We spray rice, maize and orchards under contract, and our own crews fly and repair the machines.
We want a battery-driven, six-rotor crop-spraying drone that two people can take to a field on a pickup.

1. It carries 25 L (25 kg) of spray liquid.
2. Take-off mass is at most 70 kg. Full-throttle lift is at least 1.8 times the take-off weight.
3. It hovers for at least 8 minutes from take-off at full weight, with a fifth of the charge left. Our chargers serve lithium packs of 14 cells in series, 51.8 V.
4. It sprays at least 4 L/min over a swath of 5 m or more from 2.5 m above the crop.
5. Ready to fly, it fits in 2.8 x 2.8 m over the propellers and is at most 950 mm high. On the truck it fits in 1.7 x 1.5 m. One person changes it over by hand, with no loose parts.
6. Between flights one person renews liquid and charge within a minute, without tools.
7. It keeps its height over the crop, senses obstacles ahead, gives the pilot a forward view and can be seen at dusk.
8. It lives in spray mist and dust and is hosed down daily. Liquid must not stay in the airframe.
9. Fully loaded, it stands on a 15 degree slope and clears stubble 150 mm high.
10. Our mechanics change a blade, a motor or an arm with hand tools.
11. We need 2,000 a year, at a middle price: neither the cheapest on the market nor a showpiece.

The maker should be an ordinary firm in this trade, with its own assembly and electronics benches and outside suppliers for plastics, metals, composites, rubber and circuit boards.

**Design reasoning**

## What 25 litres asks of six rotors

I estimate 38 kg with battery and empty tank: 37 kg for the pieces and about 1 kg for leads and hoses. Take-off is thus 63 kg, or 618 N. Each rotor carries 103 N in hover. At the 70 kg limit, 1.8 times the weight is 1,236 N, or 206 N a rotor. I choose 216 N.

A 914 mm propeller needs 825 W of ideal power at 103 N. At 60% overall efficiency, six take about 8.2 kW, or 159 A at 51.8 V. A 28 Ah pack used to 80% gives 28 x 0.8 / 159 x 60 = 8.5 minutes.

The worst arm load is full thrust at 600 mm from the hinge: 216 x 0.6 = 130 N m.

## Fitting the discs into 2.8 m

| Choice | Taken | Alternative | Why it loses |
|---|---|---|---|
| Rotor layout | Overlapping discs at different heights, 2.44 m long | Regular hexagon, one arm ahead, 50 mm tip gaps | 2 x 964 + 914 = 2,842 mm |
| Propeller | 914 mm | 740 mm, no overlap on the same centres | Current rises by 914/740; 8.5 minutes becomes 6.8 |
| Renewing liquid | Tank filled in place, by a pump on the truck | Swapping full tanks | About 27 kg to lift some 0.4 m, flight after flight: too much for one back |
| Airframe | Two mouldings joined by beams | One moulding round the tank | A mould for about 0.70 x 0.47 m; one broken corner scraps it all |
| Drive | Direct | Small motor with gears | Adds a wearing stage where 4,200 rpm can be had directly |

Nose and tail rotors stand 790 mm from their neighbours, so the discs overlap by about 125 mm. The arm axes lie at 612 mm (front sides), 582 (nose), 568 (tail) and 534 (rear sides). Overlapping rotors are thus 30 or 34 mm apart in height, which leaves about 25 mm between blade surfaces at rest.

The same heights let the arms cross when stowed. Front and rear side axes differ by 78 mm: one 58 mm hinge plus the 20 mm beam between them. Two stowed 40 mm tubes therefore pass with 38 mm between them.

## An arm that folds and must carry 130 N m

The arm is a 40 x 36 mm carbon tube. Where it leaves its seat, 518 mm from the motor, it sees 112 N m on a section modulus of 2,160 mm³: 52 MPa.

A cast root lies between two 5 mm plates, which hold an 8 mm pin 26 mm beside the arm. If the pin takes the whole moment, plates 53 mm apart between centres see 2.45 kN each, or 61 MPa on 8 x 5 mm. Strength isn't shown yet: the tube at its holes, the pin in bending and the knuckle's cast eye must be worked out for repeated load before release. A threaded sleeve draws the root's tapered tongue and the arm's knuckle together, and its taper takes up wear. Six turns free it. An O-ring's drag of about 1.5 N m resists its running back; a vibration test must show that this is enough. Squeezed washers hold a folded arm with about 3 N m, too little on the truck: motor kit and controller alone, 0.785 kg at 0.6 m, slip at 6.4 m/s², and hard braking reaches about 8. Each arm needs a transport catch, which the model doesn't have yet.

Side arms fold 118 degrees. Nose and tail arms can reach 90 degrees, but only while the side arms stand clear; for transport they are set at 45.

## Rotors

The outrunner has 100 rpm/V, so 0.095 N m an ampere. Hover takes about 3.85 N m against 4 rated. The 8 N m peak draws 84 A from a controller rated 80 A, with 120 A peak. Two 6001 bearings carry the shaft.

Each blade pulls with about 4.5 kN at 4,200 rpm (0.125 kg x 0.186 m x 440²). It turns on a hardened sleeve that its M8 screw clamps solid, so the blade stays free to fold. A dowel fixes each motor mount on its tube: one degree of roll would move a blade tip by 8 mm.

## Tank, battery and liquid

The tank's narrow leg passes between the frames, and its shoulders rest on pads on the beams. Two guides catch it from 20 mm off and centre it to 1 mm. Its self-closing outlet drops into a coupling, so that the empty tank lifts out for cleaning. The battery stands behind it and drops onto floating pins. Two quarter-turn latches hold down both.

Two pumps feed four drops with eight nozzles. At 3 bar, 8 x 0.6 = 4.8 L/min. Each pump supplies 2.4 of its possible 5 L/min.

## Pieces for 2,000 aircraft

| Pieces | Material | Process | What it asks of the shape |
|---|---|---|---|
| Front and rear frame | PA6-GF30 | Injection moulding | Draft, thin ribs, metal limiters under bolts |
| Canopy, rear cover | ASA | Injection moulding | 2.5 mm wall, screw wells |
| Beams, ducts, cooling plates | 6063-T6 | Extruded, sawn, drilled | Constant section |
| Tank | HDPE | Rotational moulding | Even wall, rounded edges |
| Hinge roots, knuckles, mounts, clamps, motor bases and bells, hubs | A380 | Die casting, machined where needed | Draft; stock on turned faces |
| Lock sleeves | 6061-T6 | Turning | Round |
| Hinge and hub plates | 6061-T6 | Blanking | Flat |
| Legs, skids, braces | 6061-T6 tube | Sawn, drilled | Straight |
| Tees, leg sockets, drop collars | PA6-GF30 | Injection moulding | Tees split in halves |
| Tank guides, forks, elbows | PA6 | Injection moulding | Straight cores |
| Deck, tray, camera bracket, latches | 5052-H32 | Laser; tray and bracket also bent | Sheet |

Motor kits, controllers, blades, carbon tubes, pumps, nozzles, radars, camera and battery are bought.

## Leads and hoses across six folds

Power and signal leads, and in the side arms a hose, run through the hinges inside the tubes, loosely coiled to give slack for folding. Leads and hoses between the frames lie under channels screwed on after them, so no plug is pulled through. The six throttle plugs are alike, and so are each motor's three phase leads, so motor order and sense of rotation must be checked before first flight and after each change of an arm or motor, with the propellers off. Power sockets fit the board either way round, so it is marked plus and minus. A mark alone won't prevent a reversed socket and a fire: a soldering jig takes the plugs' cut corners one way only, and each board's polarity is tested before a battery goes in.

## Building and mending

Arms are built complete on the bench. The rear frame takes the tail arm, then the rear arms with their beams. The front frame and its arms follow, then landing gear, pumps, sensors, deck, ducts, battery, tank, latches and covers.

A blade comes off with two M8 screws and the hub plate. Hub and blades are balanced as a set, so the balance must be checked after a change. A motor comes off with its mount: four M4 clamp screws, the lamp's M3 screw and the plugged leads. An arm takes longer: the tank, both covers, a cable duct and, for the nose arm, the camera come off first, then the arm's leads, any hose and four M5 bolts.

## Check against the brief

1. 25 L: 25 to 26 L estimated; to be tested by filling.
2. Mass and lift: met on the estimate, 63 kg and 1,296/618 = 2.1. To be weighed; the chosen 216 N must be measured on a thrust stand.
3. Hover: 8.5 minutes, with only half a minute to spare; to be tested. Hover torque is about 3.85 of the rated 4 N m, a thin margin in hot weather. If time or winding temperature fails the test, the pack or the motor must grow. The 51.8 V, 14-cell pack is met.
4. Flow: met, 4.8 L/min. Swath: to be tested, since downwash shapes it.
5. Size: met, 2.39 x 2.44 m open, 843 mm high, about 1.26 x 1.43 m stowed. Sleeves, blades, arms and front drops all move by hand and stay on. Two people lift 19 kg each. On the road the stowed size is sure only once the arms have their catches.
6. Turnround: no tools needed; the minute is to be tested. The tank stays in and is filled through its cap while the battery is changed. Each truck needs a pump for this, which the buyer has yet to be asked about, one that stops by itself at 25 L; at 60 L/min it takes 25 seconds, if the strainer lets that through, which the test must show. The cap's seven turns off and seven on come out of the same minute.
7. Sensing: two radars, a camera with lamps and six arm lamps are fitted; performance to be tested.
8. Washing: missed in the front frame and the battery's top, where liquid stays; the rest is to be tested. Modules are sealed, but the circuit boards are only varnished and the wings are open at the hinges. The frames drain through 3 and 4 mm holes, in the rear frame also in the nooks beside the hinge seats, where up to 7.5 mm of water would stand. The front frame still holds water beside its side hinges' seats, and up to 24 mm deep in the cell over the flow meter, which covers the floor there. Ways out for this water must be worked out together with the ribs and the grommets before the front frame's mould is cut; the model doesn't have them. Four corners behind the rear seats are too narrow for a hole and hold about 0.01 mL each. The recess under the battery's handle holds water up to 26 mm deep; its rim needs a drain slot. The covers' screw wells, up to 37 mm deep, are filled with grease, so that no water stands in them. Any board that the hose test wets must be potted, which makes it harder to mend.
9. Slope: met on an estimated centre of gravity at 0.56 m, atan(258/560) = 24.7 degrees. Stubble: met, 169 mm under the pumps.
10. Repair: met with hand tools, but the side arms share their bolts with the beams, so the airframe must be propped while one is off.
11. Volume: processes suit 2,000 a year. Price: not costed; pieces, tooling and assembly must be costed and compared with the market before release.

The blade gap is the point to watch. I expect the arms' bending in hard yaw to take about 3 mm of it. The blades' own bending comes on top, and both must be measured at full throttle and in hard yaw, with the aircraft tied down, before it first flies.

design.py (build123d, millimetres) builds the pieces and their assembly, and ends with product, the parts list, where each made piece names the folder of its shop programs. Its other words: bodies: what moves as one, the first standing still; joins: how the copies of a body hold; joints: a tree, each at 0 in the pose drawn; stops: copies that meet at the end of a range; followers: pushed along until they touch; cables: drawn only; order: each copy with the way it comes from, and how far; show: about six seconds of the product at work; yearly: how many are made in a year; spec: the ratings, loads, sizes and flows of such a product; drives: what moves each axis; tools: tool points with their payload; balances: it walks, flies, swims or balances. Part 1 of 4:

FILE: design.py
"""Six-rotor crop sprayer with a 25 L plug-in tank and cross-folding arms. The nose points to -y."""
import collections
import functools
import itertools
import math

from build123d import *


# ---- Layout of the rotors
SIDE_X, SIDE_Y, END_Y = 740, 490, 765  # motor centres
SIDE_ANGLE = 28  # side arms, from abeam
FRONT_Z, NOSE_Z, TAIL_Z, REAR_Z = 612, 582, 568, 534  # four heights, so that folded arms and neighbouring discs cross
SIDE_REACH, NOSE_REACH, TAIL_REACH = 600, 473, 425  # hinge to motor
SIDE_FOLD, END_FOLD = 118, 90
# name: motor x, y, z, heading, reach, side to which it folds (1 anticlockwise), sense of the rotor (1 anticlockwise).
# Neighbouring rotors turn opposite ways.
ARMS = {
    "nose": (0, -END_Y, NOSE_Z, -90, NOSE_REACH, -1, -1),
    "front left": (SIDE_X, -SIDE_Y, FRONT_Z, -SIDE_ANGLE, SIDE_REACH, 1, 1),
    "rear left": (SIDE_X, SIDE_Y, REAR_Z, SIDE_ANGLE, SIDE_REACH, -1, -1),
    "tail": (0, END_Y, TAIL_Z, 90, TAIL_REACH, 1, 1),
    "rear right": (-SIDE_X, SIDE_Y, REAR_Z, 180 - SIDE_ANGLE, SIDE_REACH, 1, -1),
    "front right": (-SIDE_X, -SIDE_Y, FRONT_Z, 180 + SIDE_ANGLE, SIDE_REACH, -1, 1),
}
SIDE_ARMS = ("front left", "rear left", "rear right", "front right")

# ---- Drafts and holes
DRAFT, BORE_DRAFT, DIE_DRAFT, CORE_DRAFT = 1, 0.6, 1.5, 2
SHUT_OFF = 3  # lean of the edges along which a mould's halves close on each other
CLEAR_M4, CLEAR_M5 = 4.5, 5.5
TURN_STOCK = 0.5  # on a casting's turned faces

# ---- Arm hinge: x runs out along the arm, and the arm folds toward +y
TUBE_D, TUBE_BORE, TUBE_START, TUBE_END = 40, 36, 11, 56  # the tube starts beyond the hinge and ends beyond the motor
PIN_Y, PIN_D, PIN_L, PIN_HEAD, PIN_GROOVE, PIN_CLIP_T = 26, 8, 61, (12, 2), (7.6, 0.9), 0.8  # groove for DIN 471 8 x 0.8
ROOT_HALF, PLATE_T = 24, 5
HINGE_HALF = ROOT_HALF + PLATE_T
ROOT_BACK, ROOT_FACE, ROOT_PIPE, ROOT_BORE = -68, -12, 33, 26
ROOT_BOLTS = [(x, y) for x in (-28, -60) for y in (-20, 20)]
PLATE_OUTLINE = [(ROOT_BACK, -28), (ROOT_FACE, -28), (12, 8), (12, 38), (-14, 38), (-24, 28), (ROOT_BACK, 28)]
PLATE_TAPS = [(-3, 0), (-44, 0)]  # for the covers
SOCKET_R, SOCKET_BORE, BAND_R = 23.25, 40.1, 25
TONGUE_END, TONGUE_HALF, TONGUE_EDGE = 75, 23.7, (-8, -18)  # the tongue wraps round the knuckle as far as this y at its root and its tip
MOUTH_R = 16.2  # root and knuckle are flared where the cables cross
SLEEVE_START, SLEEVE_END, SLEEVE_D = 58, 122, 67
LOCK_CONE = (31.25, 30.3)  # radius of the sleeve's skirt at its mouth and at the tongue's tip
LOCK_D, LOCK_PITCH, LOCK_TURNS, LOCK_FROM, LOCK_TO = 60, 3, 6, 79, 102  # M60 x 3
SKIRT_SEAT = (59, 63)  # opposite the tongue the skirt bears on the knuckle
NOSE_R, BRAKE_RING, BRAKE_GROOVE = 20.3, (39.5, 2.5), (22.2, 117.5, 120.5)  # an O-ring in the sleeve's nose drags on the tube with about 1.5 N m
KNUCKLE_BACK, KNUCKLE_END, PIN_BOSS_HALF, BUSH_D, BUSH_FLANGE = -8, 104, 22, 10, (15, 1)
PIN_BOSS_D = 21.5  # the eye round the bushes carries the arm's bending moment
DRAG_T = 1.2  # washers squeezed to 1 mm between bushes and plates hold a folded arm with about 3 N m
CROSS_BOLT_X = 44

# ---- Motor mount and motor: the origin is where the shaft meets the arm's axis
MOUNT_BACK, MOUNT_END, MOUNT_HALF, MOUNT_TOP, MOUNT_WALL, HOOD_TOP = -86, 48, 25, 36, 3, 48
CLAMP_GAP, CLAMP_BACK, CLAMP_FLOOR, MOUNT_FLANGE, CLAMP_EAR, SADDLE = 1, -42, -23, 5, 10, 5
CLAMP_X = (CLAMP_BACK + SADDLE, MOUNT_END - SADDLE)  # the screws stand at the two saddles
CLAMP_BOLTS = [(x, y) for x in CLAMP_X for y in (-29, 29)]
CLAMP_VENTS, CLAMP_HOLES, CLAMP_HOLE_Z = (-22, 28), (-5, 11), -11
KEY_X, KEY_D, KEY_L, KEY_TOP = -48, 5, 16, 32  # a dowel sets the rotor's axis, so that the clamp screws need only 1 N m
ESC_SIZE, COOLER_SIZE, COOLER_X = (70, 48, 12), (92, 50, 2), sum(CLAMP_X) / 2
FINS, FIN_T, FIN_H, FIN_PITCH = 5, 1, 7, 4.8  # on each side of the screws; in the downwash 41 W warm the plate by about 34 K
ESC_TOP = CLAMP_FLOOR - 0.5
COOLER_TOP, COOLER_TAP = ESC_TOP - ESC_SIZE[2], 8
BASE_BOLTS = [(x, y) for x in (-22, 22) for y in (-13, 13)]
BASE_D, BASE_T, BASE_WEB, BASE_RIM, WINDOW_R, WINDOW_D = 88, 6, 3, 47, 32, 14
BEARING = (12, 28, 8)  # 6001, sealed (2RS), clearance C3
BEARING_SEAT = BEARING[1] - 0.02  # N7, a press fit for the outer rings
LOWER_BEARING_Z, UPPER_BEARING_Z, TOWER_D, TOWER_TOP, TOWER_LIP = MOUNT_TOP + 0.2, 62, 36, 72, 24
STATOR_D, STATOR_H, STATOR_Z, SLOTS, POLES = 96, 16, 53, 24, 28
MOTOR_D, RING_BORE, RING_Z, BELL_Z, MOTOR_TOP = 104, 100, 51, 73, 79
BELL_BOSS_D, BELL_BOSS_Z, BELL_SPIGOT_Z = 52, 72.5, 70.5
VANES, VANE_T, OUTLET_W = 12, 2, 15  # the bell is a fan: air comes in through the base and leaves at the rim
SHAFT_END, SHAFT_HEAD, PILOT = 33, (14.98, 5), (15, 6)  # the shaft's head centres the hub
HUB_BOLTS = [(x, y) for x in (-9, 9) for y in (-19, 19)]
BLADE_X, BLADE_EYE, BLADE_T, HUB_SEAT, HUB_EAR, HUB_PLATE_T, BLADE_WASHER = 36, 14, 10, 92.8, 84, 4, 1.6
BLADE_BOLT = 8  # tightened to 20 N m on its sleeve
PIVOT_D, PIVOT_L = 13, 15  # the sleeve that a blade turns on carries 4.5 kN of centrifugal force
BLADE_Z = HUB_SEAT + BLADE_WASHER
HUB_TOP = BLADE_Z + BLADE_T + BLADE_WASHER
PIVOT_Z = HUB_TOP - PIVOT_L
POST_X, POST_R = 5, 12  # the hub's post, on which a folded blade stops
BLADE_FOLD = round(180 - math.degrees(math.asin((POST_R + BLADE_EYE) / (BLADE_X - POST_X))))
# radius, leading edge, trailing edge, pitch angle, thickness, rise
BLADE_ROWS = [(66, 14, -14, 2, 9, 0), (95, 24, -30, 12, 8, 0), (140, 34, -47, 16, 7.5, 1), (200, 32, -39, 13, 6, 1), (280, 27, -28, 10, 4.6, 1), (380, 20, -19, 7, 3.2, 1), (440, 13, -14, 6, 2.2, 1), (457, 4, -9, 6, 1.2, 1)]
LENS_START, LENS_END, LAMP_BOARD_D, BOARD_T = 48.5, 72, 39, 1.6
LENS_SCREW_Z, LENS_EAR = 28.5, 2.5

# ---- Nozzle drop: the origin is on the arm's axis
DROP_X, COLLAR_HALF, COLLAR_D, NECK_END = -120, 22, 49, -88
COLLAR_BOLT_Y, COLLAR_EAR, COLLAR_NOTCH, RIVET_HEAD = 31, 7, 6, 8.4
ROD_D, ROD_TOP, FORK_Z, ROD_SEAT = 18, -24, -208, 8
BAR_D, BAR_SLOPE, NOZZLE_X, FORK_SEAT, SOCKET_DEPTH, ELBOW_SEAT, ELBOW_LEG = 16, 7, 140, 32, 18, 14, 30
BARB_X, BARB_TOP, BAR_WALL = -22, 30, 2.5
BARB_D, SUCTION_BARB_D, CLIP_W = 7, 10, 7  # for 8 x 6 and 12 x 9 hose
SEAL_ROOM = (17, 1.2)  # squeezes the nozzle's 13 x 1.5 O-ring by a fifth
RIVET_X = [DROP_X + side * (COLLAR_HALF - COLLAR_NOTCH + RIVET_HEAD / 2 + 0.2) for side in (-1, 1)]  # the collar lies between two rivets, which stop it hanging and swung aside
HOSE_SLOT_X = DROP_X - 56  # from here the hose hangs beside the rod
PIPE_D, WATER_D, BAR_SOCKET_D, BAR_SEAT_D, FORK_TOP = 17.6, 10.6, 20.6, BAR_D, 38
G14_D, G14_PITCH, G14_CORE = 13.157, 1.337, 11.8  # G1/4 nozzle thread

# ---- Frames, beams and covers
WALL, RIB, SPAR, SEAT_T, COVER_WALL = 3.5, 1.6, 3.2, 3, 2.5
WALL_FILLET, SPAR_FILLET, COVER_FILLET, RIB_FILLET, SMALL_FILLET = WALL / 2, 1.5, COVER_WALL / 2, 1, 0.6  # the mouldings' inside corners; the small one is for seats and between facets
LIMITER_D, LIMITER_FLANGE, CRUSH_D, CRUSH_HOLE = 9, (15, 1), 8, 8.1  # the hinge bolts, at 5 N m, clamp metal only: limiters in the frames and crush tubes in the beams
BAY_Y = 110  # the frames' faces toward the tank
BEAM_X, BEAM_W, BEAM_HALF, BEAM_WALL = 171, 60, 220, 2
BEAM_LOW, BEAM_TOP = REAR_Z + HINGE_HALF, FRONT_Z - HINGE_HALF  # the beam lies on the rear hinges and under the front ones
DUCT, DUCT_HALF, DUCT_WALL, DUCT_FLANGE, DUCT_PILOT, DUCT_SCREWS = 22, 102, 1.5, 11, 2.9, [(147.5, y) for y in (-82, 82)]  # its face guides the tank
DUCT_X = BEAM_X - BEAM_W / 2 - DUCT / 2
FRONT_FLOOR, FRONT_TOP, REAR_FLOOR, REAR_TOP = 543, 642, 493, BEAM_TOP
WING_TIP, WING_SIDE = (233, 259), [(219, 222), (213, 200), (213, BAY_Y)]
NOSE_TIP, NOSE_VALLEY, TAIL_TIP, TAIL_VALLEY = (35, -325), (78, -259), (35, 373), (78, 307)  # the tail follows the nose
FRONT_SLOPES = [((-40, FRONT_FLOOR), (0, 556)), ((0, 556), (44, 584))]  # underside of a wing: along the arm, height
REAR_SLOPES = [((-10, REAR_FLOOR), (44, 508))]
BULKHEAD_X, BULKHEAD_TOP, RIB_X, RIB_TOP, CHEEK_X, CHEEK_Y, CHEEK_TOP = 108, 620, (38, 80), 572, -70.6, 30.6, 545
DECK_Z, DECK_T, DECK_SCREWS = FRONT_Z + HINGE_HALF, 2, [(x, y) for x in (-90, 90) for y in (-128, -228)]
CAMERA_SCREWS, METER_SCREWS = [(x, -248) for x in (-38, 38)], [(x, -195) for x in (-46, 46)]
FLOOR_CABLES, REAR_HOSE_HOLE = [(62, -202), (-16, -130)], (127, -130)  # holes in the floor
STUBS, STUB_L, STUB_STUD = [(-60, -205), (-85, 270.5)], 70, 9  # radio antennas under nose and tail: the tank never shades both
GROMMET_HOLE, GROMMET_PANEL, DECK_CABLE_X = 12, 2, 112
DRAIN_D = 4  # drains in the cells between the ribs, mirrored to both sides
FRONT_DRAINS = [*((x, y) for x in (55, 90) for y in (-141, -158)), (0, -141), (0, -153), (72, -190), (90, -200), (90, -244),  # avionics bay
                *((x, y) for x in (0, 62) for y in (-224, -236)), (0, -300),  # nose
                (150, -128), (120, -205), (140, -233), (166, -185)]  # wing
REAR_DRAINS = [*((x, y) for x in (0, 39, 84) for y in (220, 244, 290)), (0, 350),  # board bay and tail
               (160, 125), (135, 165), (171, 188), (138, 240)]  # wing
# Drains between the rear wings' close ribs, in a hinge's coordinates
NOOK_DRAINS, NOOK_DRAIN_D = [(-65.2, 0), (-44, 25.1), (-44, -25.1)], 3
POCKET = (97, 107, 210, 452)  # battery bay inside at its mouth: half width, front, back; and its underside
BAY_DRAFT, BAY_PLAY, BAY_RIBS = 0.5, 0.25, ((-60, 60), (128, 189))  # ribs hold the battery's tapered case, so that its contacts carry no weight
TANK_RIBS, TANK_PLAY = (-70, 0, 70), 1  # ribs on the frames, the ducts and two guides hold the tank this closely
PDB_Y, PDB_Z, PDB_SIZE = 240, 526, (216, 50, 2)
PDB_SCREWS = [(x, y) for x in (-101, -42, 42, 101) for y in ((0,) if abs(x) > 50 else (19,))]
COVER_SCREWS, PUMP_CABLES = [(x, 268) for x in (-128, 128)], [(x, 158) for x in (-115, 115)]
CANOPY_TOP, CANOPY_BEVEL, COVER_TOP, COVER_HUMP, WELL_FLOOR = 651, 14, 593, 608, 3
CANOPY_WING = [(268, -190), (200, -110.5)]
# facets of the canopy: outward direction, a point on it
CANOPY_BACK = ((0, 30, 1), (0, CANOPY_WING[1][1] - (CANOPY_TOP - FRONT_TOP) * math.tan(math.radians(CANOPY_BEVEL)), CANOPY_TOP))  # rises from the rim's edge
HUMP = [((0, -57, 36), (0, -228, 708)), ((0, -29, 99), (0, -228, 708)), ((0, 0, 1), (0, 0, 737)), ((13, -3, 3), (64, -228, 706)), ((13, -16, 12), (58, -231, 703)), ((13, -6, 14), (58, -228, 708)), CANOPY_BACK]
POD = [((0, 0, 1), (0, 0, 695)), ((0, -2, 1), (0, -252, 651)), ((2, -10, 5), (100, -250, 651)), ((10, -10, 8), (155, -212, 651)), ((11, 0, 5), (158, 0, 651)), CANOPY_BACK]
FLARE = [((7, 0, 5), (106, 0, 695)), ((10, -10, 4), (92, -150, 695)), ((0, -29, 99), (0, -228, 704)), ((0, 0, 1), (0, 0, 731)), ((0, -1, 1), (0, -200, 695)), CANOPY_BACK]
CANOPY_HUMPS, HUMP_FOOT, TAIL_HUMP_FOOT = (HUMP, POD, FLARE), FRONT_TOP + 4, REAR_TOP + 5
TAIL_HUMP = [((0, 0, 1), (0, 0, COVER_HUMP)), ((0, -1, 1), (0, 258, COVER_TOP)), ((4, 0, 1), (60, 0, COVER_TOP)), ((6, 4, 1), (31, 368, COVER_TOP)), ((0, 8, 1), (0, 368, COVER_TOP))]
LATCHES, LATCH_Z, LATCH_T, LATCH_W = [(x, 130) for x in (112, -112)], 612, 4, 16
LATCH_R, LATCH_TANK_R, LATCH_TURN = 24, 38, 90  # one arm turns into a slot in the battery, the other into one in the tank
DETENT_R, DETENT_D, DETENT_BALL, DETENT_STROKE, DETENT_L = 10.5, 2, 2.5, 0.8, 9  # an M4 ball plunger holds the latch shut and open

# ---- Tank: facets as for the canopy
TANK_WALL, TANK_EDGE, GRIP_EDGE, TANK_FLOOR, TANK_SHOULDER, TANK_HALF = 3, 8, 6, 245, 591, 118
TANK_FRONT, TANK_BACK = -106, 97  # of the head and of the leg
TANK_LEG = [((1, 0, 0), (TANK_HALF, 0, 0)), ((0, -1, 0), (0, -103, 0)), ((0, 1, 0), (0, TANK_BACK, 0)), ((22, -50, 0), (70, -103, 0)), ((1, 1, 0), (TANK_HALF, 82, 0)), ((0, 0, -1), (0, 0, TANK_FLOOR)), ((1, 0, -6), (40, 0, TANK_FLOOR)), ((0, 0, 1), (0, 0, 700))]
TANK_HEAD = [((1, 0, 0), (188, 0, 0)), ((0, -1, 0), (0, TANK_FRONT, 0)), ((0, 1, 0), (0, 100, 0)), ((1, -1, 0), (188, -84, 0)), ((3, 2, 0), (188, 45, 0)), ((0, 0, -1), (0, 0, TANK_SHOULDER)), ((0, 0, 1), (0, 0, 775)), ((1, 0, 4), (100, 0, 775))]
TANK_RIDGE = [((0, 0, 1), (0, 0, 828)), ((0, -2, 1), (0, -17, 828)), ((0, 2, 1), (0, 17, 828)), ((-3, 0, 2), (-130, 0, 828)), ((3, 0, 2), (44, 0, 828)), ((0, 0, -1), (0, 0, 735))]
GRIP_AT, GRIP_SIZE = (-39, 785), (138, 32)
TANK_PANEL = [((0, 1, 0), (0, -95, 0)), ((1, 1, 0), (141, -95, 0)), ((0, 1, 1), (0, -95, 730)), ((0, 1, -1), (0, -95, 640))]
FLUTE_Y, FLUTE_HALF = 88, 34  # the flutes run out at the bottom, where they slide over the guides
TANK_FLUTE = [((0, 1, 0), (0, -FLUTE_Y, 0)), ((1, 1, 0), (FLUTE_HALF, -FLUTE_Y, 0)), ((0, 1, 1), (0, -FLUTE_Y, 554))]
FLUTE_LEAD = [((0, 1, 1), (0, -FLUTE_Y, TANK_FLOOR + 6)), ((1, 1, 1), (FLUTE_HALF, -FLUTE_Y, TANK_FLOOR + 6))]
TANK_GROOVE = [((-3, 5, 0), (103, -85, 0)), ((0, 1, 0), (103, -85, 0)), ((-2, 5, 5), (103, -85, 555)), ((-2, 5, -5), (103, -85, 275))]  # down each front corner
LATCH_SLOT = [((0, -1, 0), (0, 89, 0)), ((0, -1, -30), (0, 89, LATCH_Z - 1)), ((0, -1, 4), (0, 89, LATCH_Z + 7)), ((-4, -1, 0), (101, 89, 0)), ((4, -1, 0), (134, 89, 0)), ((0, 1, 0), (0, BAY_Y, 0))]
TANK_NOTCHES, NOTCH_DEPTH, NOTCH_Y = [(305, 395), (440, 560)], 10, 58
TANK_HAUNCH = [((1, 0, -1), (TANK_HALF, 0, 585)), ((0, -1, 0), (0, -94, 0)), ((0, 1, 0), (0, 90, 0)), ((22, -50, -54), (70, -103, 585)), ((1, 1, -1.4), (TANK_HALF, 82, 585)), ((0, 0, 1), (0, 0, 598)), ((0, 0, -1), (0, 0, 578))]  # under the shoulder
FILLER_AT, FILLER_TILT, FILLER_BOSS, FILLER_HOLE = (119, 0, 785), 25, 146, 126
NECK_D, NECK_PITCH, NECK_BORE, NECK_FLANGE, NECK_TOP = 130, 3, 122, 138, 28  # M130 x 3
LIP_TOP, LIP_BORE, VENT_D = NECK_TOP - 3, 115, 5  # the strainer hangs below the sealing rim
GASKET_D, GASKET_BORE = 128, 112  # a little larger than its seat in the cap
GASKET_T, CAP_D, CAP_SKIRT, CAP_RIBS, OUTLET_D = 2, 136, 7, 12, 22

# ---- Landing gear
SKID_X, SKID_Z, SKID_HALF, LEG_Y, LEG_SPLAY = 258, 17, 308, 170, 9.5
LEG_D, LEG_WALL, BRACE_D, BRACE_WALL, BRACE_Z = 20, 1.5, 16, 2, 260
TEE_HALF, TEE_SEAT, TEE_GAP, TEE_PAD, TEE_RUN_BOLT = 25, 14, 0.4, 14, -14  # the bolts draw a tee's halves onto the tubes
LEG_BRANCH, BRACE_BRANCH = 50, 60
SOCKET_T, SOCKET_HALF, SOCKET_BOLTS, SOCKET_L, SOCKET_BOLT = 6, 26, 19, 66, 46
HEAD_WAY = 8  # the sockets' screws pass the beam's top and bear on its bottom wall
FOOT_SIZE, FOOT_END = (44, 50, 34), 318
SPLAY = math.tan(math.radians(LEG_SPLAY))
LEG_WAY = Vector(-SPLAY, -SPLAY, 1).normalized()  # up the rear left leg
LEG_LEAN = math.degrees(math.acos(LEG_WAY.Z))
TEE_LEAN = math.degrees(math.asin(-LEG_WAY.Y))
LEG_FOOT = Vector(SKID_X, LEG_Y, SKID_Z)
BRACE_AT = LEG_FOOT + LEG_WAY * ((BRACE_Z - SKID_Z) / LEG_WAY.Z)
LEG_HEAD = LEG_FOOT + LEG_WAY * ((BEAM_LOW - SKID_Z) / LEG_WAY.Z)
SOCKET_SHIFT = BEAM_X - LEG_HEAD.X
GUIDE_WALL, GUIDE_SEAT, GUIDE_FOOT, GUIDE_Z = 2.5, 11, -22, BRACE_AT.Y - FLUTE_Y - TANK_PLAY  # a tank guide sits on each brace; z points to the tank and y up
GUIDE_NOSE = FLUTE_HALF - 0.4
GUIDE = [((0, 0, 1), (0, 0, GUIDE_Z)), ((0, 5, 8), (0, 32, GUIDE_Z)), ((1, 0, 1), (GUIDE_NOSE, 0, GUIDE_Z)), ((3, 2, 3), (GUIDE_NOSE, 12, GUIDE_Z)),  # the slopes catch a tank that comes 20 mm off
         ((50, 0, 1), (48, 0, 0)), ((0, 50, 1), (0, 64, 0)), ((0, -50, 1), (0, GUIDE_FOOT, 0))]

# ---- Tray, pumps, sensors, battery, avionics
TRAY_Z, TRAY_T, TRAY_R, TRAY_HALF, TRAY_WIDE, TRAY_FRONT, TRAY_REAR, TRAY_BOLT_X = 228, 2, 2, 38, 100, 300, 272, 26
TRAY_Y = BRACE_AT.Y + BRACE_D / 2
PUMP_X, PUMP_Y, PUMP_Z, PUMP_SCREWS = 69, 51, 196, [(x, y) for x in (-20, 20) for y in (20, 66)]
RADAR_SIZE, RADAR_Z, RADAR_SCREW_Z = (80, 100, 32), 255, 290
TERRAIN_Y, TERRAIN_SIZE, TERRAIN_SCREWS = -98, (76, 66, 30), [(x, 0) for x in (-26, 26)]
COUPLING_SCREWS, COUPLING_Z = [(0, y) for y in (-24, 24)], 186
CAMERA_SIZE, CAMERA_Y, CAMERA_Z, LAMP_X, BRACKET_T = (100, 44, 36), -253, 505, 35, 2
BATTERY = (95, 109.5, 207.5, 691)  # half width, front, back, top
PLUG_BLOCK, SOCKET_Y, SOCKET_TOP = (26, 240, 596), 228, 560
SOCKET_SCREWS, SOCKET_EAR, CONTACT = [(x, SOCKET_Y - PDB_Y) for x in (-29.5, 29.5)], 3, (7, 18)
POWER_PLUGS = dict(zip(("tail", "rear left", "front left", "nose", "front right", "rear right"), [(-56, 0), (86, 0), (71, 0), (56, 0), (-71, 0), (-86, 0)]))
SOCKET_POLES, XT90_POLES, XT30_POLES = (24, 7.2), (10.9, 4.7), (5, 2.7)  # pitch and hole
SMALL_PLUGS = {"left pump": (39, -12), "right pump": (-39, -12), "power module": (0, 14)}
HUB_Y, HUB_SIZE, HUB_SCREWS, HUB_POST = -136, (140, 26, BOARD_T), [(x, 0) for x in (-64, 64)], 10
HUB_PLUGS = dict(zip(("front right", "rear right", "tail", "camera", "controller", "belly", "throttles", "nose", "rear left", "front left"), range(-54, 55, 12)))
CONTROLLER_Y, CONTROLLER_SIZE, DAMPER, MODULE_X, MODULE_Y, MODULE_SIZE = -203, (72, 46, 18), (12, 12, 8), 76, -188, (36, 56, 16)
MAST_AT, MAST_L = (-24, -172), 50

LOW = (Align.CENTER, Align.CENTER, Align.MIN)
HIGH = (Align.CENTER, Align.CENTER, Align.MAX)


# ---------------------------------------------------------------- features
def tan(degrees):
    return math.tan(math.radians(degrees))


def rect(x0, x1, y0, y1):
    return [(x0, y0), (x1, y0), (x1, y1), (x0, y1)]


def both_sides(half):
    """An outline from its +x half, listed from -y to +y."""
    return [*half, *((-x, y) for x, y in reversed(half))]


def strip(a, b, width):
    side = (Vector(b) - Vector(a)).normalized().cross(Vector(0, 0, width / 2))
    return [(p.X, p.Y) for p in (Vector(a) + side, Vector(b) + side, Vector(b) - side, Vector(a) - side)]


def band(points, width):
    """A strip that follows these points, with mitred bends."""
    first, last = strip(*points[:2], width), strip(*points[-2:], width)
    left, right = (inset(points, side * width / 2)[1:-1] if points[2:] else [] for side in (1, -1))
    return [first[0], *right, *last[1:3], *left[::-1], first[3]]


def inset(outline, by):
    """An anticlockwise outline, moved in with mitred corners."""
    corners, moved = [Vector(p) for p in outline], []
    for a, b, c in zip(corners[-1:] + corners, corners, corners[1:] + corners[:1]):
        m, n = (Vector(0, 0, 1).cross(edge.normalized()) for edge in (b - a, c - b))
        moved.append(tuple(b + (m + n) * (by / (1 + m.dot(n))))[:2])
    return moved


def lofted(levels, plane=Plane.XY):
    """A ruled solid through (outline, height) pairs."""
    return Solid.make_loft([Wire.make_polygon([plane.from_local_coords((x, y, z)) for x, y in outline]) for outline, z in levels], ruled=True)


def prism(outline, z0, z1, draft=0, plane=Plane.XY):
    """The outline at z0, drawn to z1 and leaning in by the draft."""
    first, last = ([plane.from_local_coords((x, y, z)) for x, y in inset(outline, abs(z - z0) * tan(draft))] for z in (z0, z1))
    sides = [(first[k - 1], first[k], last[k], last[k - 1]) for k in range(len(outline))]
    return Solid(Shell([Face(Wire.make_polygon(corners)) for corners in (first, last, *sides)]))


def parted(outline, half, draft, plane=Plane.XY):
    """The outline at both ends, with draft from a parting halfway between them."""
    return lofted([(outline, -half), (inset(outline, -half * tan(draft)), 0), (outline, half)], plane)


def peg(d, a, b, draft=0):
    """A round of diameter d at a, drawn to b and narrowing by the draft."""
    run = Vector(b) - Vector(a)
    base = Plane(Vector(a), z_dir=run)
    return Solid.make_cone(d / 2, d / 2 - run.length * tan(draft), run.length, base) if draft else Solid.make_cylinder(d / 2, run.length, base)


def turned(profile, at=(0, 0, 0), axis=(0, 0, 1)):
    """A solid of revolution from (radius, height) corners."""
    with BuildPart() as solid:
        with BuildSketch(Plane.XZ):
            Polygon(*profile, align=None)
        revolve(axis=Axis.Z)
    return solid.part.moved(Plane(Vector(at), z_dir=axis).location)


def along_x(profile):
    return turned(profile, axis=(1, 0, 0))


def parted_round(d, half, draft, at=(0, 0, 0), axis=(0, 0, 1)):
    """A round of diameter d at the parting, narrowing toward both ends (widening, for a negative draft)."""
    end = d / 2 - half * tan(draft)
    return turned([(0, -half), (end, -half), (d / 2, 0), (end, half), (0, half)], at, axis)


def faceted(facets, wall=0, floor=None, edge=0, mirrored=True):
    """A convex block bounded by facets, each moved in by wall; edge rounds it."""
    with BuildPart() as block:
        with Locations((0, 0, floor or 0)):
            Box(1000, 1000, 1000, align=LOW)
        for way, point in facets:
            for side in (1, -1) if mirrored and way[0] else (1,):
                normal = Vector(side * way[0], *way[1:]).normalized()
                split(bisect_by=Plane(Vector(side * point[0], *point[1:]) - normal * wall, z_dir=normal), keep=Keep.BOTTOM)
        if edge:
            fillet(block.edges(), edge - wall)
    return block.part


def sharp_edges(solid, inside):
    """The edges where two faces meet in an inside corner, or in an outside one."""
    faces, found = collections.defaultdict(list), ShapeList()
    for face in solid.faces():
        for edge in face.edges():
            faces[edge].append(face)
    for edge, pair in faces.items():
        a, b = (pair[k].normal_at(edge @ 0.5) for k in (0, -1))
        if a.get_angle(b) > 6 and (a.cross(b).dot(edge % 0.5) < 0) == inside:
            found.append(edge)
    return found


def arm_place(name):
    """At the motor, x out along the arm."""
    x, y, z, heading = ARMS[name][:4]
    return Location((x, y, z), heading)


def root_place(name):
    return arm_place(name) * Pos(-ARMS[name][4], 0, 0)


def hinge_place(name):
    """At the hinge; one that folds clockwise is the same hinge upside down."""
    return root_place(name) * Rot(0 if ARMS[name][5] > 0 else 180, 0, 0)


def spot(place, point):
    return (place * Pos(*point)).position


def way(place, direction):
    return spot(place, direction) - place.position


def on_hinge(name, points):
    return [tuple(spot(hinge_place(name), (x, y, 0)))[:2] for x, y in points]


# ---------------------------------------------------------------- arm hinge
def lock_cone(x):
    """The radius inside the sleeve's skirt."""
    return LOCK_CONE[0] + (LOCK_CONE[1] - LOCK_CONE[0]) * (x - SLEEVE_START) / (TONGUE_END - SLEEVE_START)


def tongue_room():
    """What lies inside the root's tongue and pipe: the knuckle's place and the cable way."""
    bore, tip = ROOT_BORE / 2 + (ROOT_FACE - 3 - ROOT_BACK) * tan(DRAFT), BAND_R + 0.05
    mouth = [(bore, ROOT_FACE - 3), (bore + 0.6, ROOT_FACE - 1.2), (MOUTH_R - 0.2, ROOT_FACE + 0.6), (MOUTH_R, KNUCKLE_BACK)]
    return along_x([(0, ROOT_BACK), (ROOT_BORE / 2, ROOT_BACK), *mouth, (tip - (TONGUE_END - KNUCKLE_BACK) * tan(DRAFT), KNUCKLE_BACK), (tip, TONGUE_END), (0, TONGUE_END)])


TONGUE_PLAN = [(ROOT_FACE - 2, -40), (TONGUE_END, -40), (TONGUE_END, TONGUE_EDGE[1]), (ROOT_FACE - 2, TONGUE_EDGE[0])]


def make_hinge_root():
    pin, fold = Vector(0, PIN_Y), Vector(1, 0).rotate(Axis.Z, SIDE_FOLD)
    back = fold.rotate(Axis.Z, 90)
    stop = [pin + fold * s - back * (PIN_Y - SOCKET_R - ROOT_HALF * tan(DRAFT)) for s in (13, 20)]  # the lug that ends the fold
    flange = [(ROOT_FACE - 3, -28), (ROOT_FACE, -28), (ROOT_FACE, 33), *(tuple(p)[:2] for p in stop), tuple(stop[1] + back * 4)[:2], (ROOT_FACE - 3, 35)]
    with BuildPart() as root:
        add(along_x([(0, ROOT_FACE - 2), (28, ROOT_FACE - 2), (28.5, SLEEVE_START - 4), (LOCK_CONE[0] - 0.02, SLEEVE_START), (LOCK_CONE[1] - 0.02, TONGUE_END), (0, TONGUE_END)]))
        add(prism(TONGUE_PLAN, -TONGUE_HALF, TONGUE_HALF), mode=Mode.INTERSECT)  # tongue, with the heel that the open knuckle butts on
        add(parted(flange, ROOT_HALF, DRAFT))
        add(along_x([(0, ROOT_BACK), (ROOT_BORE / 2, ROOT_BACK), (ROOT_PIPE / 2, ROOT_BACK + 0.04), (ROOT_PIPE / 2, ROOT_FACE - 1), (0, ROOT_FACE - 1)]))  # pipe
        add([parted_round(13.6, ROOT_HALF, DIE_DRAFT, (x, y, 0)) for x, y in ROOT_BOLTS])
        add([parted(strip((x, -y), (x, y), 2.2), ROOT_HALF, DRAFT) for x, y in ROOT_BOLTS if y > 0])  # cross ribs
        add([parted(strip((-60, y), (-28, y), 2.2), ROOT_HALF, DRAFT) for y in (-15.5, 15.5)])  # shear webs between the plates
        add([parted(strip((-25, a), (ROOT_FACE - 2, b), 3.6), ROOT_HALF, DRAFT) for a, b in ((23, 31), (-22, -25.6))])  # braces of the lug and the tongue
        add(tongue_room(), mode=Mode.SUBTRACT)
        add([parted_round(CLEAR_M5, ROOT_HALF, -DIE_DRAFT, (x, y, 0)) for x, y in ROOT_BOLTS], mode=Mode.SUBTRACT)
    return root.part


def make_hinge_plate():
    with BuildPart() as plate:
        with BuildSketch() as outline:
            Polygon(*PLATE_OUTLINE, align=None)
            fillet(outline.vertices(), 6)
        extrude(amount=PLATE_T)
        with Locations(*ROOT_BOLTS):
            Hole(CLEAR_M5 / 2)
        with Locations(*PLATE_TAPS):
            Hole(2)  # M4
        with Locations((0, PIN_Y)):
            Hole((PIN_D - 0.03) / 2)  # press fit for the pin
    return plate.part


KNUCKLE_THROAT = (15.3, KNUCKLE_BACK + 3)


def knuckle_mouth():
    r, x = KNUCKLE_THROAT
    return along_x([(0, KNUCKLE_BACK), (MOUTH_R + 0.4, KNUCKLE_BACK), (r + 0.4, KNUCKLE_BACK + 1), (r, x), (0, x)])


def knuckle_room(cast=False):
    if cast:
        seat = [(18, TUBE_START + 0.5), (19.3, LOCK_FROM + 3)]
    else:
        seat = [(SOCKET_BORE / 2, TUBE_START), (SOCKET_BORE / 2, LOCK_FROM + 2.4), (SOCKET_BORE / 2 + 0.6, LOCK_FROM + 3)]
    return along_x([(0, KNUCKLE_THROAT[1]), KNUCKLE_THROAT, (16, seat[0][1]), *seat, (25, LOCK_FROM + 3), (25.8, KNUCKLE_END), (0, KNUCKLE_END)])


def skirt_seat(stock=0):
    """A half ring on the side away from the tongue."""
    first, last = SKIRT_SEAT
    with BuildPart() as seat:
        add(along_x([(22, first - 1.5), *((lock_cone(x) - 0.05 + stock, x) for x in SKIRT_SEAT), (22, last + 1.5)]))
        add(parted(rect(first - 4, last + 4, -10, 40), 34, CORE_DRAFT), mode=Mode.INTERSECT)
    return seat.part


def make_knuckle(cast=False):
    thread = [(LOCK_D / 2 + 0.5, LOCK_FROM - 0.86), (LOCK_D / 2 + 0.5, KNUCKLE_END)] if cast else [(LOCK_D / 2, LOCK_FROM - 1), (LOCK_D / 2, KNUCKLE_END - 2), (LOCK_D / 2 - 2, KNUCKLE_END)]
    band = [(BAND_R - (TONGUE_END - x) * tan(DRAFT), x) for x in (SLEEVE_START + 2, LOCK_FROM - 2.5)]  # the tongue closes on this
    with BuildPart() as knuckle:
        add(along_x([(0, KNUCKLE_BACK), (19, KNUCKLE_BACK), (19, 3), (SOCKET_R, 8), (SOCKET_R, SLEEVE_START), *band, *thread, (0, KNUCKLE_END)]))
        add(skirt_seat(TURN_STOCK if cast else 0))
        add(parted_round(PIN_BOSS_D, PIN_BOSS_HALF, DIE_DRAFT, (0, PIN_Y, 0)))
        add([parted(strip((x0, y0), (x1, y1), 3), 21, DIE_DRAFT) for x0, y0, x1, y1 in ((2, PIN_Y - 7, 30, 6), (-1, PIN_Y - 2, -1, 6))])  # webs
        add(parted_round(10, ROOT_HALF, DIE_DRAFT, (CROSS_BOLT_X, 0, 0)))  # seats of the cross bolt
        add([knuckle_mouth(), knuckle_room(cast)], mode=Mode.SUBTRACT)
        if cast:
            add(parted_round(8, PIN_BOSS_HALF, -DIE_DRAFT, (0, PIN_Y, 0)), mode=Mode.SUBTRACT)
        else:
            with Locations((0, PIN_Y)):
                Hole(BUSH_D / 2)
            with Locations((CROSS_BOLT_X, 0)):
                Hole(4.2 / 2)
    return knuckle.part


SLEEVE_BORE = [(LOCK_CONE[0], SLEEVE_START), (LOCK_CONE[1], TONGUE_END), (LOCK_CONE[1], LOCK_FROM), (LOCK_D / 2, LOCK_FROM), (LOCK_D / 2, LOCK_TO), (30.3, LOCK_TO), (30.3, 108), (28.3, 108), (NOSE_R, 116), (NOSE_R, SLEEVE_END)]
SLEEVE_SKIN = [(26, SLEEVE_END), (SLEEVE_D / 2, 110), (SLEEVE_D / 2, SLEEVE_START + 0.8), (SLEEVE_D / 2 - 0.8, SLEEVE_START)]


def make_lock_sleeve():
    with BuildPart() as sleeve:
        with BuildSketch(Plane.XZ):
            Polygon(*SLEEVE_BORE, *SLEEVE_SKIN, align=None)  # the outside is knurled for the hand
            Polygon(*rect(0, *BRAKE_GROOVE), align=None, mode=Mode.SUBTRACT)
        revolve(axis=Axis.Z)
    return sleeve.part


def make_arm_tube(reach):
    """Roll-wrapped carbon tube, bought cut and slotted; the origin is at the motor."""
    with BuildPart() as tube:
        with BuildSketch(Plane.YZ.offset(TUBE_START - reach)):
            Circle(TUBE_D / 2)
            Circle(TUBE_BORE / 2, mode=Mode.SUBTRACT)
        extrude(amount=reach - TUBE_START + TUBE_END)
        with Locations((CROSS_BOLT_X - reach, 0)):
            Hole(4.2 / 2)
        with Locations((WINDOW_R, 0)):
            Hole(6)  # motor leads
        with Locations((KEY_X, 0)):
            Cylinder((KEY_D + 0.05) / 2, TUBE_D, align=LOW, mode=Mode.SUBTRACT)  # for the mount's dowel, in line with the cross bolt
        with BuildSketch():
            SlotOverall(28, 16)  # leads to the speed controller
            if reach == SIDE_REACH:
                with Locations((HOSE_SLOT_X, 0)):
                    SlotOverall(30, 11)  # hose
        extrude(amount=-TUBE_D, mode=Mode.SUBTRACT)
        if reach == SIDE_REACH:
            add([peg(4.1, (x, 0, 0), (x, 0, TUBE_D)) for x in RIVET_X], mode=Mode.SUBTRACT)
    return tube.part


# ---------------------------------------------------------------- motor mount, motor, propeller
def tube_seat():
    return peg(TUBE_D, (MOUNT_BACK - 2, 0, 0), (MOUNT_END + 2, 0, 0))


def mount_skin():
    with BuildPart() as skin:
        add(prism(rect(MOUNT_BACK, MOUNT_END, -MOUNT_HALF, MOUNT_HALF), CLAMP_GAP, MOUNT_TOP, DIE_DRAFT))
        add(prism(rect(MOUNT_BACK + 2, -54, 2 - MOUNT_HALF, MOUNT_HALF - 2), MOUNT_TOP, HOOD_TOP, 14))  # hood
        add([prism(rect(x0, x1, -35, 35), CLAMP_GAP, MOUNT_FLANGE, DIE_DRAFT) for x0, x1 in ((CLAMP_BACK, CLAMP_HOLES[0]), (CLAMP_HOLES[1], MOUNT_END))])  # flange, notched in the middle
        add([prism(rect(x - 4.6, x + 4.6, -34, 34), CLAMP_GAP, CLAMP_EAR, DIE_DRAFT) for x in CLAMP_X])  # ears
        add(prism(rect(MOUNT_END - 3, LENS_START + 0.18, -5, 5), CLAMP_GAP, MOUNT_TOP - 1, BORE_DRAFT))  # seat of the lens's ear
    return skin.part


KEY_BOSS = TUBE_D / 2 + 0.3


def make_motor_mount(cast=False):
    half, roof = MOUNT_HALF - 2.6, MOUNT_TOP - MOUNT_WALL
    with BuildPart() as mount:
        add(mount_skin())
        add([prism(rect(x0, x1, -half, half), CLAMP_GAP, roof, CORE_DRAFT) for x0, x1 in ((MOUNT_BACK + 3, CLAMP_BACK + 1), (CLAMP_X[0], CLAMP_X[1] + 0.5))], mode=Mode.SUBTRACT)
        add(prism(rect(MOUNT_BACK + 4.5, -56.5, 4.5 - MOUNT_HALF, MOUNT_HALF - 4.5), roof, HOOD_TOP - MOUNT_WALL, 12), mode=Mode.SUBTRACT)
        add(tube_seat(), mode=Mode.SUBTRACT)
        add(peg(KEY_D + 3.6, (KEY_X, 0, KEY_BOSS), (KEY_X, 0, roof + 0.5), -CORE_DRAFT))
        add(peg(KEY_D - 1, (KEY_X, 0, KEY_BOSS), (KEY_X, 0, KEY_TOP), CORE_DRAFT) if cast else peg(KEY_D, (KEY_X, 0, KEY_BOSS), (KEY_X, 0, KEY_TOP)), mode=Mode.SUBTRACT)
        add([peg(d, (x, y, roof), (x, y, MOUNT_TOP), CORE_DRAFT) for d, x, y in [(21, 0, 0), (16, WINDOW_R, 0), *((CLEAR_M4 + 0.2, *p) for p in BASE_BOLTS)]], mode=Mode.SUBTRACT)
        if not cast:
            add([peg(4, (x, y, 0), (x, y, CLAMP_EAR)) for x, y in CLAMP_BOLTS], mode=Mode.SUBTRACT)  # M4
            add(peg(3, (LENS_START, 0, LENS_SCREW_Z), (CLAMP_X[1] - 2, 0, LENS_SCREW_Z)), mode=Mode.SUBTRACT)  # M3
    return mount.part


def clamp_skin():
    with BuildPart() as skin:
        add(prism(rect(CLAMP_BACK, MOUNT_END, -MOUNT_HALF, MOUNT_HALF), -CLAMP_GAP, CLAMP_FLOOR, DIE_DRAFT))
        add([prism(rect(x - SADDLE, x + SADDLE, -34, 34), -CLAMP_GAP, -CLAMP_EAR, DIE_DRAFT) for x in CLAMP_X])  # ears
        add([peg(8.6, (x, 0, CLAMP_FLOOR), (x, 0, COOLER_TOP), DIE_DRAFT) for x in CLAMP_X])  # posts of the cooling plate
        add([prism(rect(x - 1.4, x + 1.4, -22, 22), CLAMP_FLOOR, COOLER_TOP, DIE_DRAFT) for x in CLAMP_X])
    return skin.part


def clamp_vents():
    return [prism(rect(x - 4, x + 4, -40, 40), -CLAMP_GAP, -12, 4) for x in CLAMP_VENTS]


def make_mount_clamp(cast=False):
    half, floor = MOUNT_HALF - 2.6, CLAMP_FLOOR + 2.5
    with BuildPart() as clamp:
        add(clamp_skin())
        add(prism(rect(*CLAMP_X, -half, half), -CLAMP_GAP, floor, CORE_DRAFT), mode=Mode.SUBTRACT)
        add(tube_seat(), mode=Mode.SUBTRACT)
        add(clamp_vents(), mode=Mode.SUBTRACT)
        add(prism(rect(-16, 40, -11, 11), floor, CLAMP_FLOOR, CORE_DRAFT), mode=Mode.SUBTRACT)  # cable window
        add([peg(CLEAR_M4, (x, y, -CLAMP_EAR), (x, y, -CLAMP_GAP), -CORE_DRAFT) for x, y in CLAMP_BOLTS], mode=Mode.SUBTRACT)
        if not cast:
            add([turned([(0, 0), (2, 0), (2, COOLER_TAP), (1.65, COOLER_TAP), (1.65, COOLER_TAP + 1.5), (0, COOLER_TAP + 2.5)], (x, 0, COOLER_TOP)) for x in CLAMP_X], mode=Mode.SUBTRACT)  # M4
            add([peg(CLEAR_M4, (x, -MOUNT_HALF, CLAMP_HOLE_Z), (x, MOUNT_HALF, CLAMP_HOLE_Z)) for x in CLAMP_HOLES], mode=Mode.SUBTRACT)  # small vents
    return clamp.part


FIN_Y = [side * (COOLER_SIZE[1] / 2 - FIN_T / 2 - FIN_PITCH * k) for side in (-1, 1) for k in range(FINS)]


def cooler_section():
    with BuildSketch() as section:
        Rectangle(*COOLER_SIZE[1:], align=(Align.CENTER, Align.MIN))
        with Locations(*((y, 0) for y in FIN_Y)):
            Rectangle(FIN_T, FIN_H, align=(Align.CENTER, Align.MAX))
    return section.sketch


def make_cooling_plate():
    with BuildPart() as plate:
        extrude(Plane.YZ * cooler_section(), amount=COOLER_SIZE[0] / 2, both=True)
        with Locations(*((x - COOLER_X, 0) for x in CLAMP_X)):
            Hole(CLEAR_M4 / 2)
    return plate.part


def make_case(size, corner=4):
    """The sealed case of a bought module."""
    with BuildPart() as case:
        with BuildSketch():
            RectangleRounded(*size[:2], corner)
        extrude(amount=size[2])
        chamfer(case.edges().group_by(Axis.Z)[-1], 0.8)
    return case.part


def make_motor_base(cast=False):
    floor, rim, lip = MOUNT_TOP + BASE_T, BASE_D / 2, UPPER_BEARING_Z + BEARING[2]
    if cast:
        foot = MOUNT_TOP - TURN_STOCK
        bore = [(TOWER_LIP / 2 - 0.1, TOWER_TOP), (TOWER_LIP / 2, lip - TURN_STOCK), (12.4, lip - TURN_STOCK), (13.6, foot), (rim + 0.8, foot), (rim + 0.5, BASE_RIM)]
        tower = [(19.8, floor), (19.5, STATOR_Z), (18.9, STATOR_Z + TURN_STOCK), (18.4, TOWER_TOP)]
    else:
        bore = [(TOWER_LIP / 2 - 0.1, TOWER_TOP), (TOWER_LIP / 2, lip), (BEARING_SEAT / 2, lip), (BEARING_SEAT / 2, MOUNT_TOP + 0.5), (BEARING_SEAT / 2 + 0.5, MOUNT_TOP), (rim - 1, MOUNT_TOP), (rim, MOUNT_TOP + 1), (rim, BASE_RIM)]
        tower = [(19.8, floor), (19.5, STATOR_Z), (TOWER_D / 2 - 0.02, STATOR_Z), (TOWER_D / 2 - 0.02, TOWER_TOP - 0.5), (TOWER_D / 2 - 0.52, TOWER_TOP)]
    with BuildPart() as base:
        with BuildSketch(Plane.XZ):
            Polygon(*bore, (rim - 2.5, BASE_RIM), (rim - 3, MOUNT_TOP + BASE_WEB), (WINDOW_R, MOUNT_TOP + BASE_WEB), (WINDOW_R - 2, floor), *tower, align=None)
        revolve(axis=Axis.Z)
        with PolarLocations(WINDOW_R, 6):
            add(peg(WINDOW_D + 0.5, (0, 0, floor), (0, 0, MOUNT_TOP - 1), CORE_DRAFT), mode=Mode.SUBTRACT)  # cooling air and leads
        if not cast:
            with Locations(*BASE_BOLTS):
                Hole(2)  # M4
    return base.part


SPACER_L = UPPER_BEARING_Z - LOWER_BEARING_Z - BEARING[2]
SPACER, INNER_SPACER = (BEARING[1] - 0.1, 24, SPACER_L), (15.9, BEARING[0] + 0.2, SPACER_L)  # the inner one takes the force that presses the shaft in


def make_tube(d, bore, length):
    with BuildPart() as tube:
        with BuildSketch():
            Circle(d / 2)
            Circle(bore / 2, mode=Mode.SUBTRACT)
        extrude(amount=length)
    return tube.part


def make_bearing_spacer():
    return make_tube(*SPACER)


def make_inner_spacer():
    return make_tube(*INNER_SPACER)


def make_stator():
    with BuildPart() as stator:
        with BuildSketch(Plane.XY.offset(STATOR_Z)):
            Circle(STATOR_D / 2)
            Circle(STATOR_D / 2 - 2.5, mode=Mode.SUBTRACT)
            with PolarLocations(STATOR_D / 2, SLOTS, 180 / SLOTS):
                Rectangle(8, 2, mode=Mode.SUBTRACT)  # slot mouths
            with PolarLocations(36.5, SLOTS):
                Rectangle(20, 4)  # teeth
            Circle(28)
            Circle(TOWER_D / 2, mode=Mode.SUBTRACT)
        extrude(amount=STATOR_H)
        with Locations((0, 0, STATOR_Z + STATOR_H / 2)):
            with PolarLocations(37, SLOTS):
                Box(15, 7.2, STATOR_H + 6)  # coils
    return stator.part


def make_magnet_ring():
    with BuildPart() as ring:
        with BuildSketch(Plane.XY.offset(RING_Z)):
            Circle(MOTOR_D / 2)
            Circle(RING_BORE / 2, mode=Mode.SUBTRACT)
        extrude(amount=BELL_Z - RING_Z)
        with Locations((0, 0, STATOR_Z + STATOR_H / 2)):
            with PolarLocations(STATOR_D / 2 + 1.5, POLES):
                Box(2, 9, STATOR_H + 2)  # magnets
    return ring.part


BELL_WEB = MOTOR_TOP - 3


def bell_outlets():
    """Notches in the bell's skirt, between the vanes; the magnet ring closes them underneath."""
    notch = prism(rect(44, MOTOR_D / 2 + 1, -OUTLET_W / 2, OUTLET_W / 2), BELL_SPIGOT_Z - 1, BELL_WEB, 3)
    return [notch.rotate(Axis.Z, 360 * (k + 0.5) / VANES) for k in range(VANES)]

def make_motor_bell(cast=False):
    rim, spigot, web = MOTOR_D / 2, RING_BORE / 2 - 0.02, BELL_WEB
    top = MOTOR_TOP + TURN_STOCK * cast
    if cast:
        hole = [(5.2, top), (5.5, UPPER_BEARING_Z + BEARING[2] - TURN_STOCK), (8.3, UPPER_BEARING_Z + BEARING[2] - TURN_STOCK)]
        skirt = [(spigot + 0.4, BELL_SPIGOT_Z), (spigot + 0.5, BELL_Z - TURN_STOCK), (rim, BELL_Z - TURN_STOCK)]
    else:
        hole = [(BEARING[0] / 2, top), (BEARING[0] / 2, UPPER_BEARING_Z + BEARING[2]), (8.3, UPPER_BEARING_Z + BEARING[2])]
        skirt = [(spigot - 0.4, BELL_SPIGOT_Z), (spigot, BELL_SPIGOT_Z + 0.4), (spigot, BELL_Z), (rim, BELL_Z)]
    with BuildPart() as bell:
        with BuildSketch(Plane.XZ):
            Polygon(*hole, (8.5, BELL_BOSS_Z), (BELL_BOSS_D / 2 - 1, BELL_BOSS_Z), (BELL_BOSS_D / 2, web), (46.5, web), (47.5, BELL_SPIGOT_Z), *skirt, (rim - 0.15, web + 1.4), (rim - 3.35 - 2 * (top - MOTOR_TOP), top), align=None)
        revolve(axis=Axis.Z)
        with PolarLocations(0, VANES):
            add(prism(rect(BELL_BOSS_D / 2 - 2, 48, -VANE_T / 2, VANE_T / 2), web, BELL_Z, 3))
        add(bell_outlets(), mode=Mode.SUBTRACT)
        if not cast:
            with Locations(*HUB_BOLTS):
                Hole(2)  # M4
    return bell.part


CLIP_GROOVE = (11.5, 1.1)  # DIN 471 12 x 1
CLIP_Z = LOWER_BEARING_Z - CLIP_GROOVE[1]
SHAFT_D = BEARING[0] + 0.01  # k5 in the bearings
SHAFT_PRESS = BEARING[0] + 0.04  # in the bell


def make_motor_shaft():
    r, groove, seat = SHAFT_D / 2, CLIP_GROOVE[0] / 2, UPPER_BEARING_Z + BEARING[2] + 0.5
    head, top = SHAFT_HEAD[0] / 2, MOTOR_TOP + SHAFT_HEAD[1]
    with BuildPart() as shaft:
        with BuildSketch(Plane.XZ):
            Polygon((0, SHAFT_END), (r - 0.5, SHAFT_END), (r, SHAFT_END + 0.5), (r, CLIP_Z), (groove, CLIP_Z), (groove, LOWER_BEARING_Z), (r, LOWER_BEARING_Z),
                    (r, seat), (SHAFT_PRESS / 2, seat + 0.5), (SHAFT_PRESS / 2, MOTOR_TOP), (head, MOTOR_TOP), (head, top - 0.5), (head - 0.5, top), (0, top), align=None)
        revolve(axis=Axis.Z)
    return shaft.part


def stadium(half, r, z0, z1, draft):
    """A slot outline with its end centres at +-half, drawn from z0 to z1 with draft."""
    with BuildPart() as solid:
        with BuildSketch(Plane.XY.offset(z0)):
            SlotCenterToCenter(2 * half, 2 * r)
        extrude(amount=z1 - z0, taper=draft)
    return solid.part


def hub_skin(foot=MOTOR_TOP):
    with BuildPart() as skin:
        add(stadium(BLADE_X, BLADE_EYE + (MOTOR_TOP - foot) * tan(DIE_DRAFT), foot, HUB_SEAT, DIE_DRAFT))
        add(stadium(POST_X, POST_R + BLADE_WASHER * tan(DIE_DRAFT), HUB_SEAT, HUB_TOP - 0.5, DIE_DRAFT))  # clear of the plate, which seats on the two sleeves
        add([stadium(abs(y), 5.5, foot, HUB_EAR, DIE_DRAFT).moved(Location((x, 0, 0), 90)) for x, y in HUB_BOLTS if y > 0])  # ears
    return skin.part


def make_propeller_hub(cast=False):
    """With its pair of blades it is balanced as a set; the correction is left out."""
    foot = MOTOR_TOP - TURN_STOCK
    with BuildPart() as room:
        add(stadium(BLADE_X, BLADE_EYE - 2.8, foot, HUB_SEAT - 3, CORE_DRAFT))
        add(stadium(POST_X, POST_R - 2.6, HUB_SEAT - 3, HUB_TOP - 3.5, CORE_DRAFT))
        add([peg(17, (x, 0, foot), (x, 0, HUB_SEAT), -CORE_DRAFT) for x in (-BLADE_X, BLADE_X)], mode=Mode.SUBTRACT)  # bosses of the blade bolts
        with PolarLocations(0, 4, 45):
            add(prism(rect(PILOT[0] / 2 - TURN_STOCK, 20, -1.1, 1.1), foot, HUB_TOP, -CORE_DRAFT), mode=Mode.SUBTRACT)  # ribs, bored for the shaft's head
    with BuildPart() as hub:
        add(hub_skin(foot))
        add([room.part, *(peg(CLEAR_M4 + 0.4, (x, y, foot), (x, y, HUB_EAR), CORE_DRAFT) for x, y in HUB_BOLTS)], mode=Mode.SUBTRACT)
        if cast:
            add([peg(6.4, (x, 0, foot), (x, 0, HUB_SEAT), CORE_DRAFT) for x in (-BLADE_X, BLADE_X)], mode=Mode.SUBTRACT)
        else:
            split(bisect_by=Plane.XY.offset(MOTOR_TOP))
            add(turned([(0, 0), (PILOT[0] / 2 + 0.5, 0), (PILOT[0] / 2, 0.5), (PILOT[0] / 2, PILOT[1]), (0, PILOT[1])], (0, 0, MOTOR_TOP)), mode=Mode.SUBTRACT)
            with Locations((-BLADE_X, 0, HUB_SEAT), (BLADE_X, 0, HUB_SEAT)):
                CounterBoreHole(BLADE_BOLT / 2, PIVOT_D / 2, HUB_SEAT - PIVOT_Z)  # M8, with the sleeve's seat
    return hub.part


def make_hub_plate():
    with BuildPart() as plate:
        with BuildSketch():
            SlotCenterToCenter(2 * BLADE_X, 2 * BLADE_EYE)
        extrude(amount=HUB_PLATE_T)
        with Locations((-BLADE_X, 0), (BLADE_X, 0)):
            Hole(BLADE_BOLT / 2 + 0.1)
    return plate.part


def make_blade(sense):
    """A 36 x 12 inch folding blade; the origin is under its eye."""
    with BuildPart() as blade:
        for radius, lead, trail, pitch, thick, rise in BLADE_ROWS:
            with BuildSketch(Plane.YZ.offset(radius - BLADE_X)):
                with BuildLine():
                    rib = lambda u, v: (sense * (y := lead + (trail - lead) * u), BLADE_T / 2 + rise + y * tan(pitch) + v * thick)
                    Spline(*(rib(u, v) for u, v in ((0, 0), (0.06, 0.3), (0.3, 0.53), (0.65, 0.38), (1, 0))))
                    Spline(*(rib(u, v) for u, v in ((1, 0), (0.65, -0.28), (0.3, -0.45), (0.06, -0.28), (0, 0))))
                make_face()
        loft()
        with BuildSketch():
            Circle(BLADE_EYE)
            Rectangle(BLADE_ROWS[0][0] - BLADE_X + 1, 2 * BLADE_EYE, align=(Align.MIN, Align.CENTER))
            Circle(PIVOT_D / 2 + 0.05, mode=Mode.SUBTRACT)
        extrude(amount=BLADE_T)
    return blade.part


def lens_skin():
    with BuildPart() as skin:
        add(turned([(0, LENS_START), (22.8, LENS_START), (21.5, LENS_END - 9), (15, LENS_END - 2), (0, LENS_END - 2)]))
        with PolarLocations(0, 2, 45, 180):
            add(lofted([(rect(-29, 29, -1.1, 1.1), LENS_START), (rect(-25, 25, -0.8, 0.8), LENS_END)]))  # guard fins
        add(stadium(4, 4, LENS_START, LENS_START + LENS_EAR, DRAFT).moved(Pos(4 - LENS_SCREW_Z, 0, 0)))  # ear
        fillet(sharp_edges(skin.part, inside=True), RIB_FILLET)
    return skin.part


def make_lamp_lens():
    ledge = TUBE_END + BOARD_T
    with BuildPart() as lens:
        add(lens_skin())
        add(turned([(0, LENS_START), (20.3, LENS_START), (20.15, ledge), (18.6, ledge), (18.5, LENS_END - 9.5), (14, LENS_END - 4.5), (0, LENS_END - 4.5)]), mode=Mode.SUBTRACT)
        fillet(sharp_edges(lens.part, inside=True).filter_by_position(Axis.Z, ledge + 1, LENS_END - 4), COVER_FILLET)
        fillet(sharp_edges(lens.part, inside=True).filter_by_position(Axis.Z, ledge - 0.1, ledge + 0.1), SMALL_FILLET)
        add(peg(3.5, (-LENS_SCREW_Z, 0, LENS_START), (-LENS_SCREW_Z, 0, LENS_START + LENS_EAR), DRAFT), mode=Mode.SUBTRACT)
    return lens.part


def make_lamp_board():
    with BuildPart() as board:
        Cylinder(LAMP_BOARD_D / 2, BOARD_T, align=LOW)
    return board.part


# ---------------------------------------------------------------- nozzle drop
def rod_socket(seat, mouth):
    r, depth = ROD_D / 2 + 0.05, abs(mouth - seat)
    return turned([(0, -0.8), (r - 2, 0), (r, 0), (r + depth * tan(BORE_DRAFT), depth), (0, depth)], (0, 0, seat), (0, 0, mouth - seat))
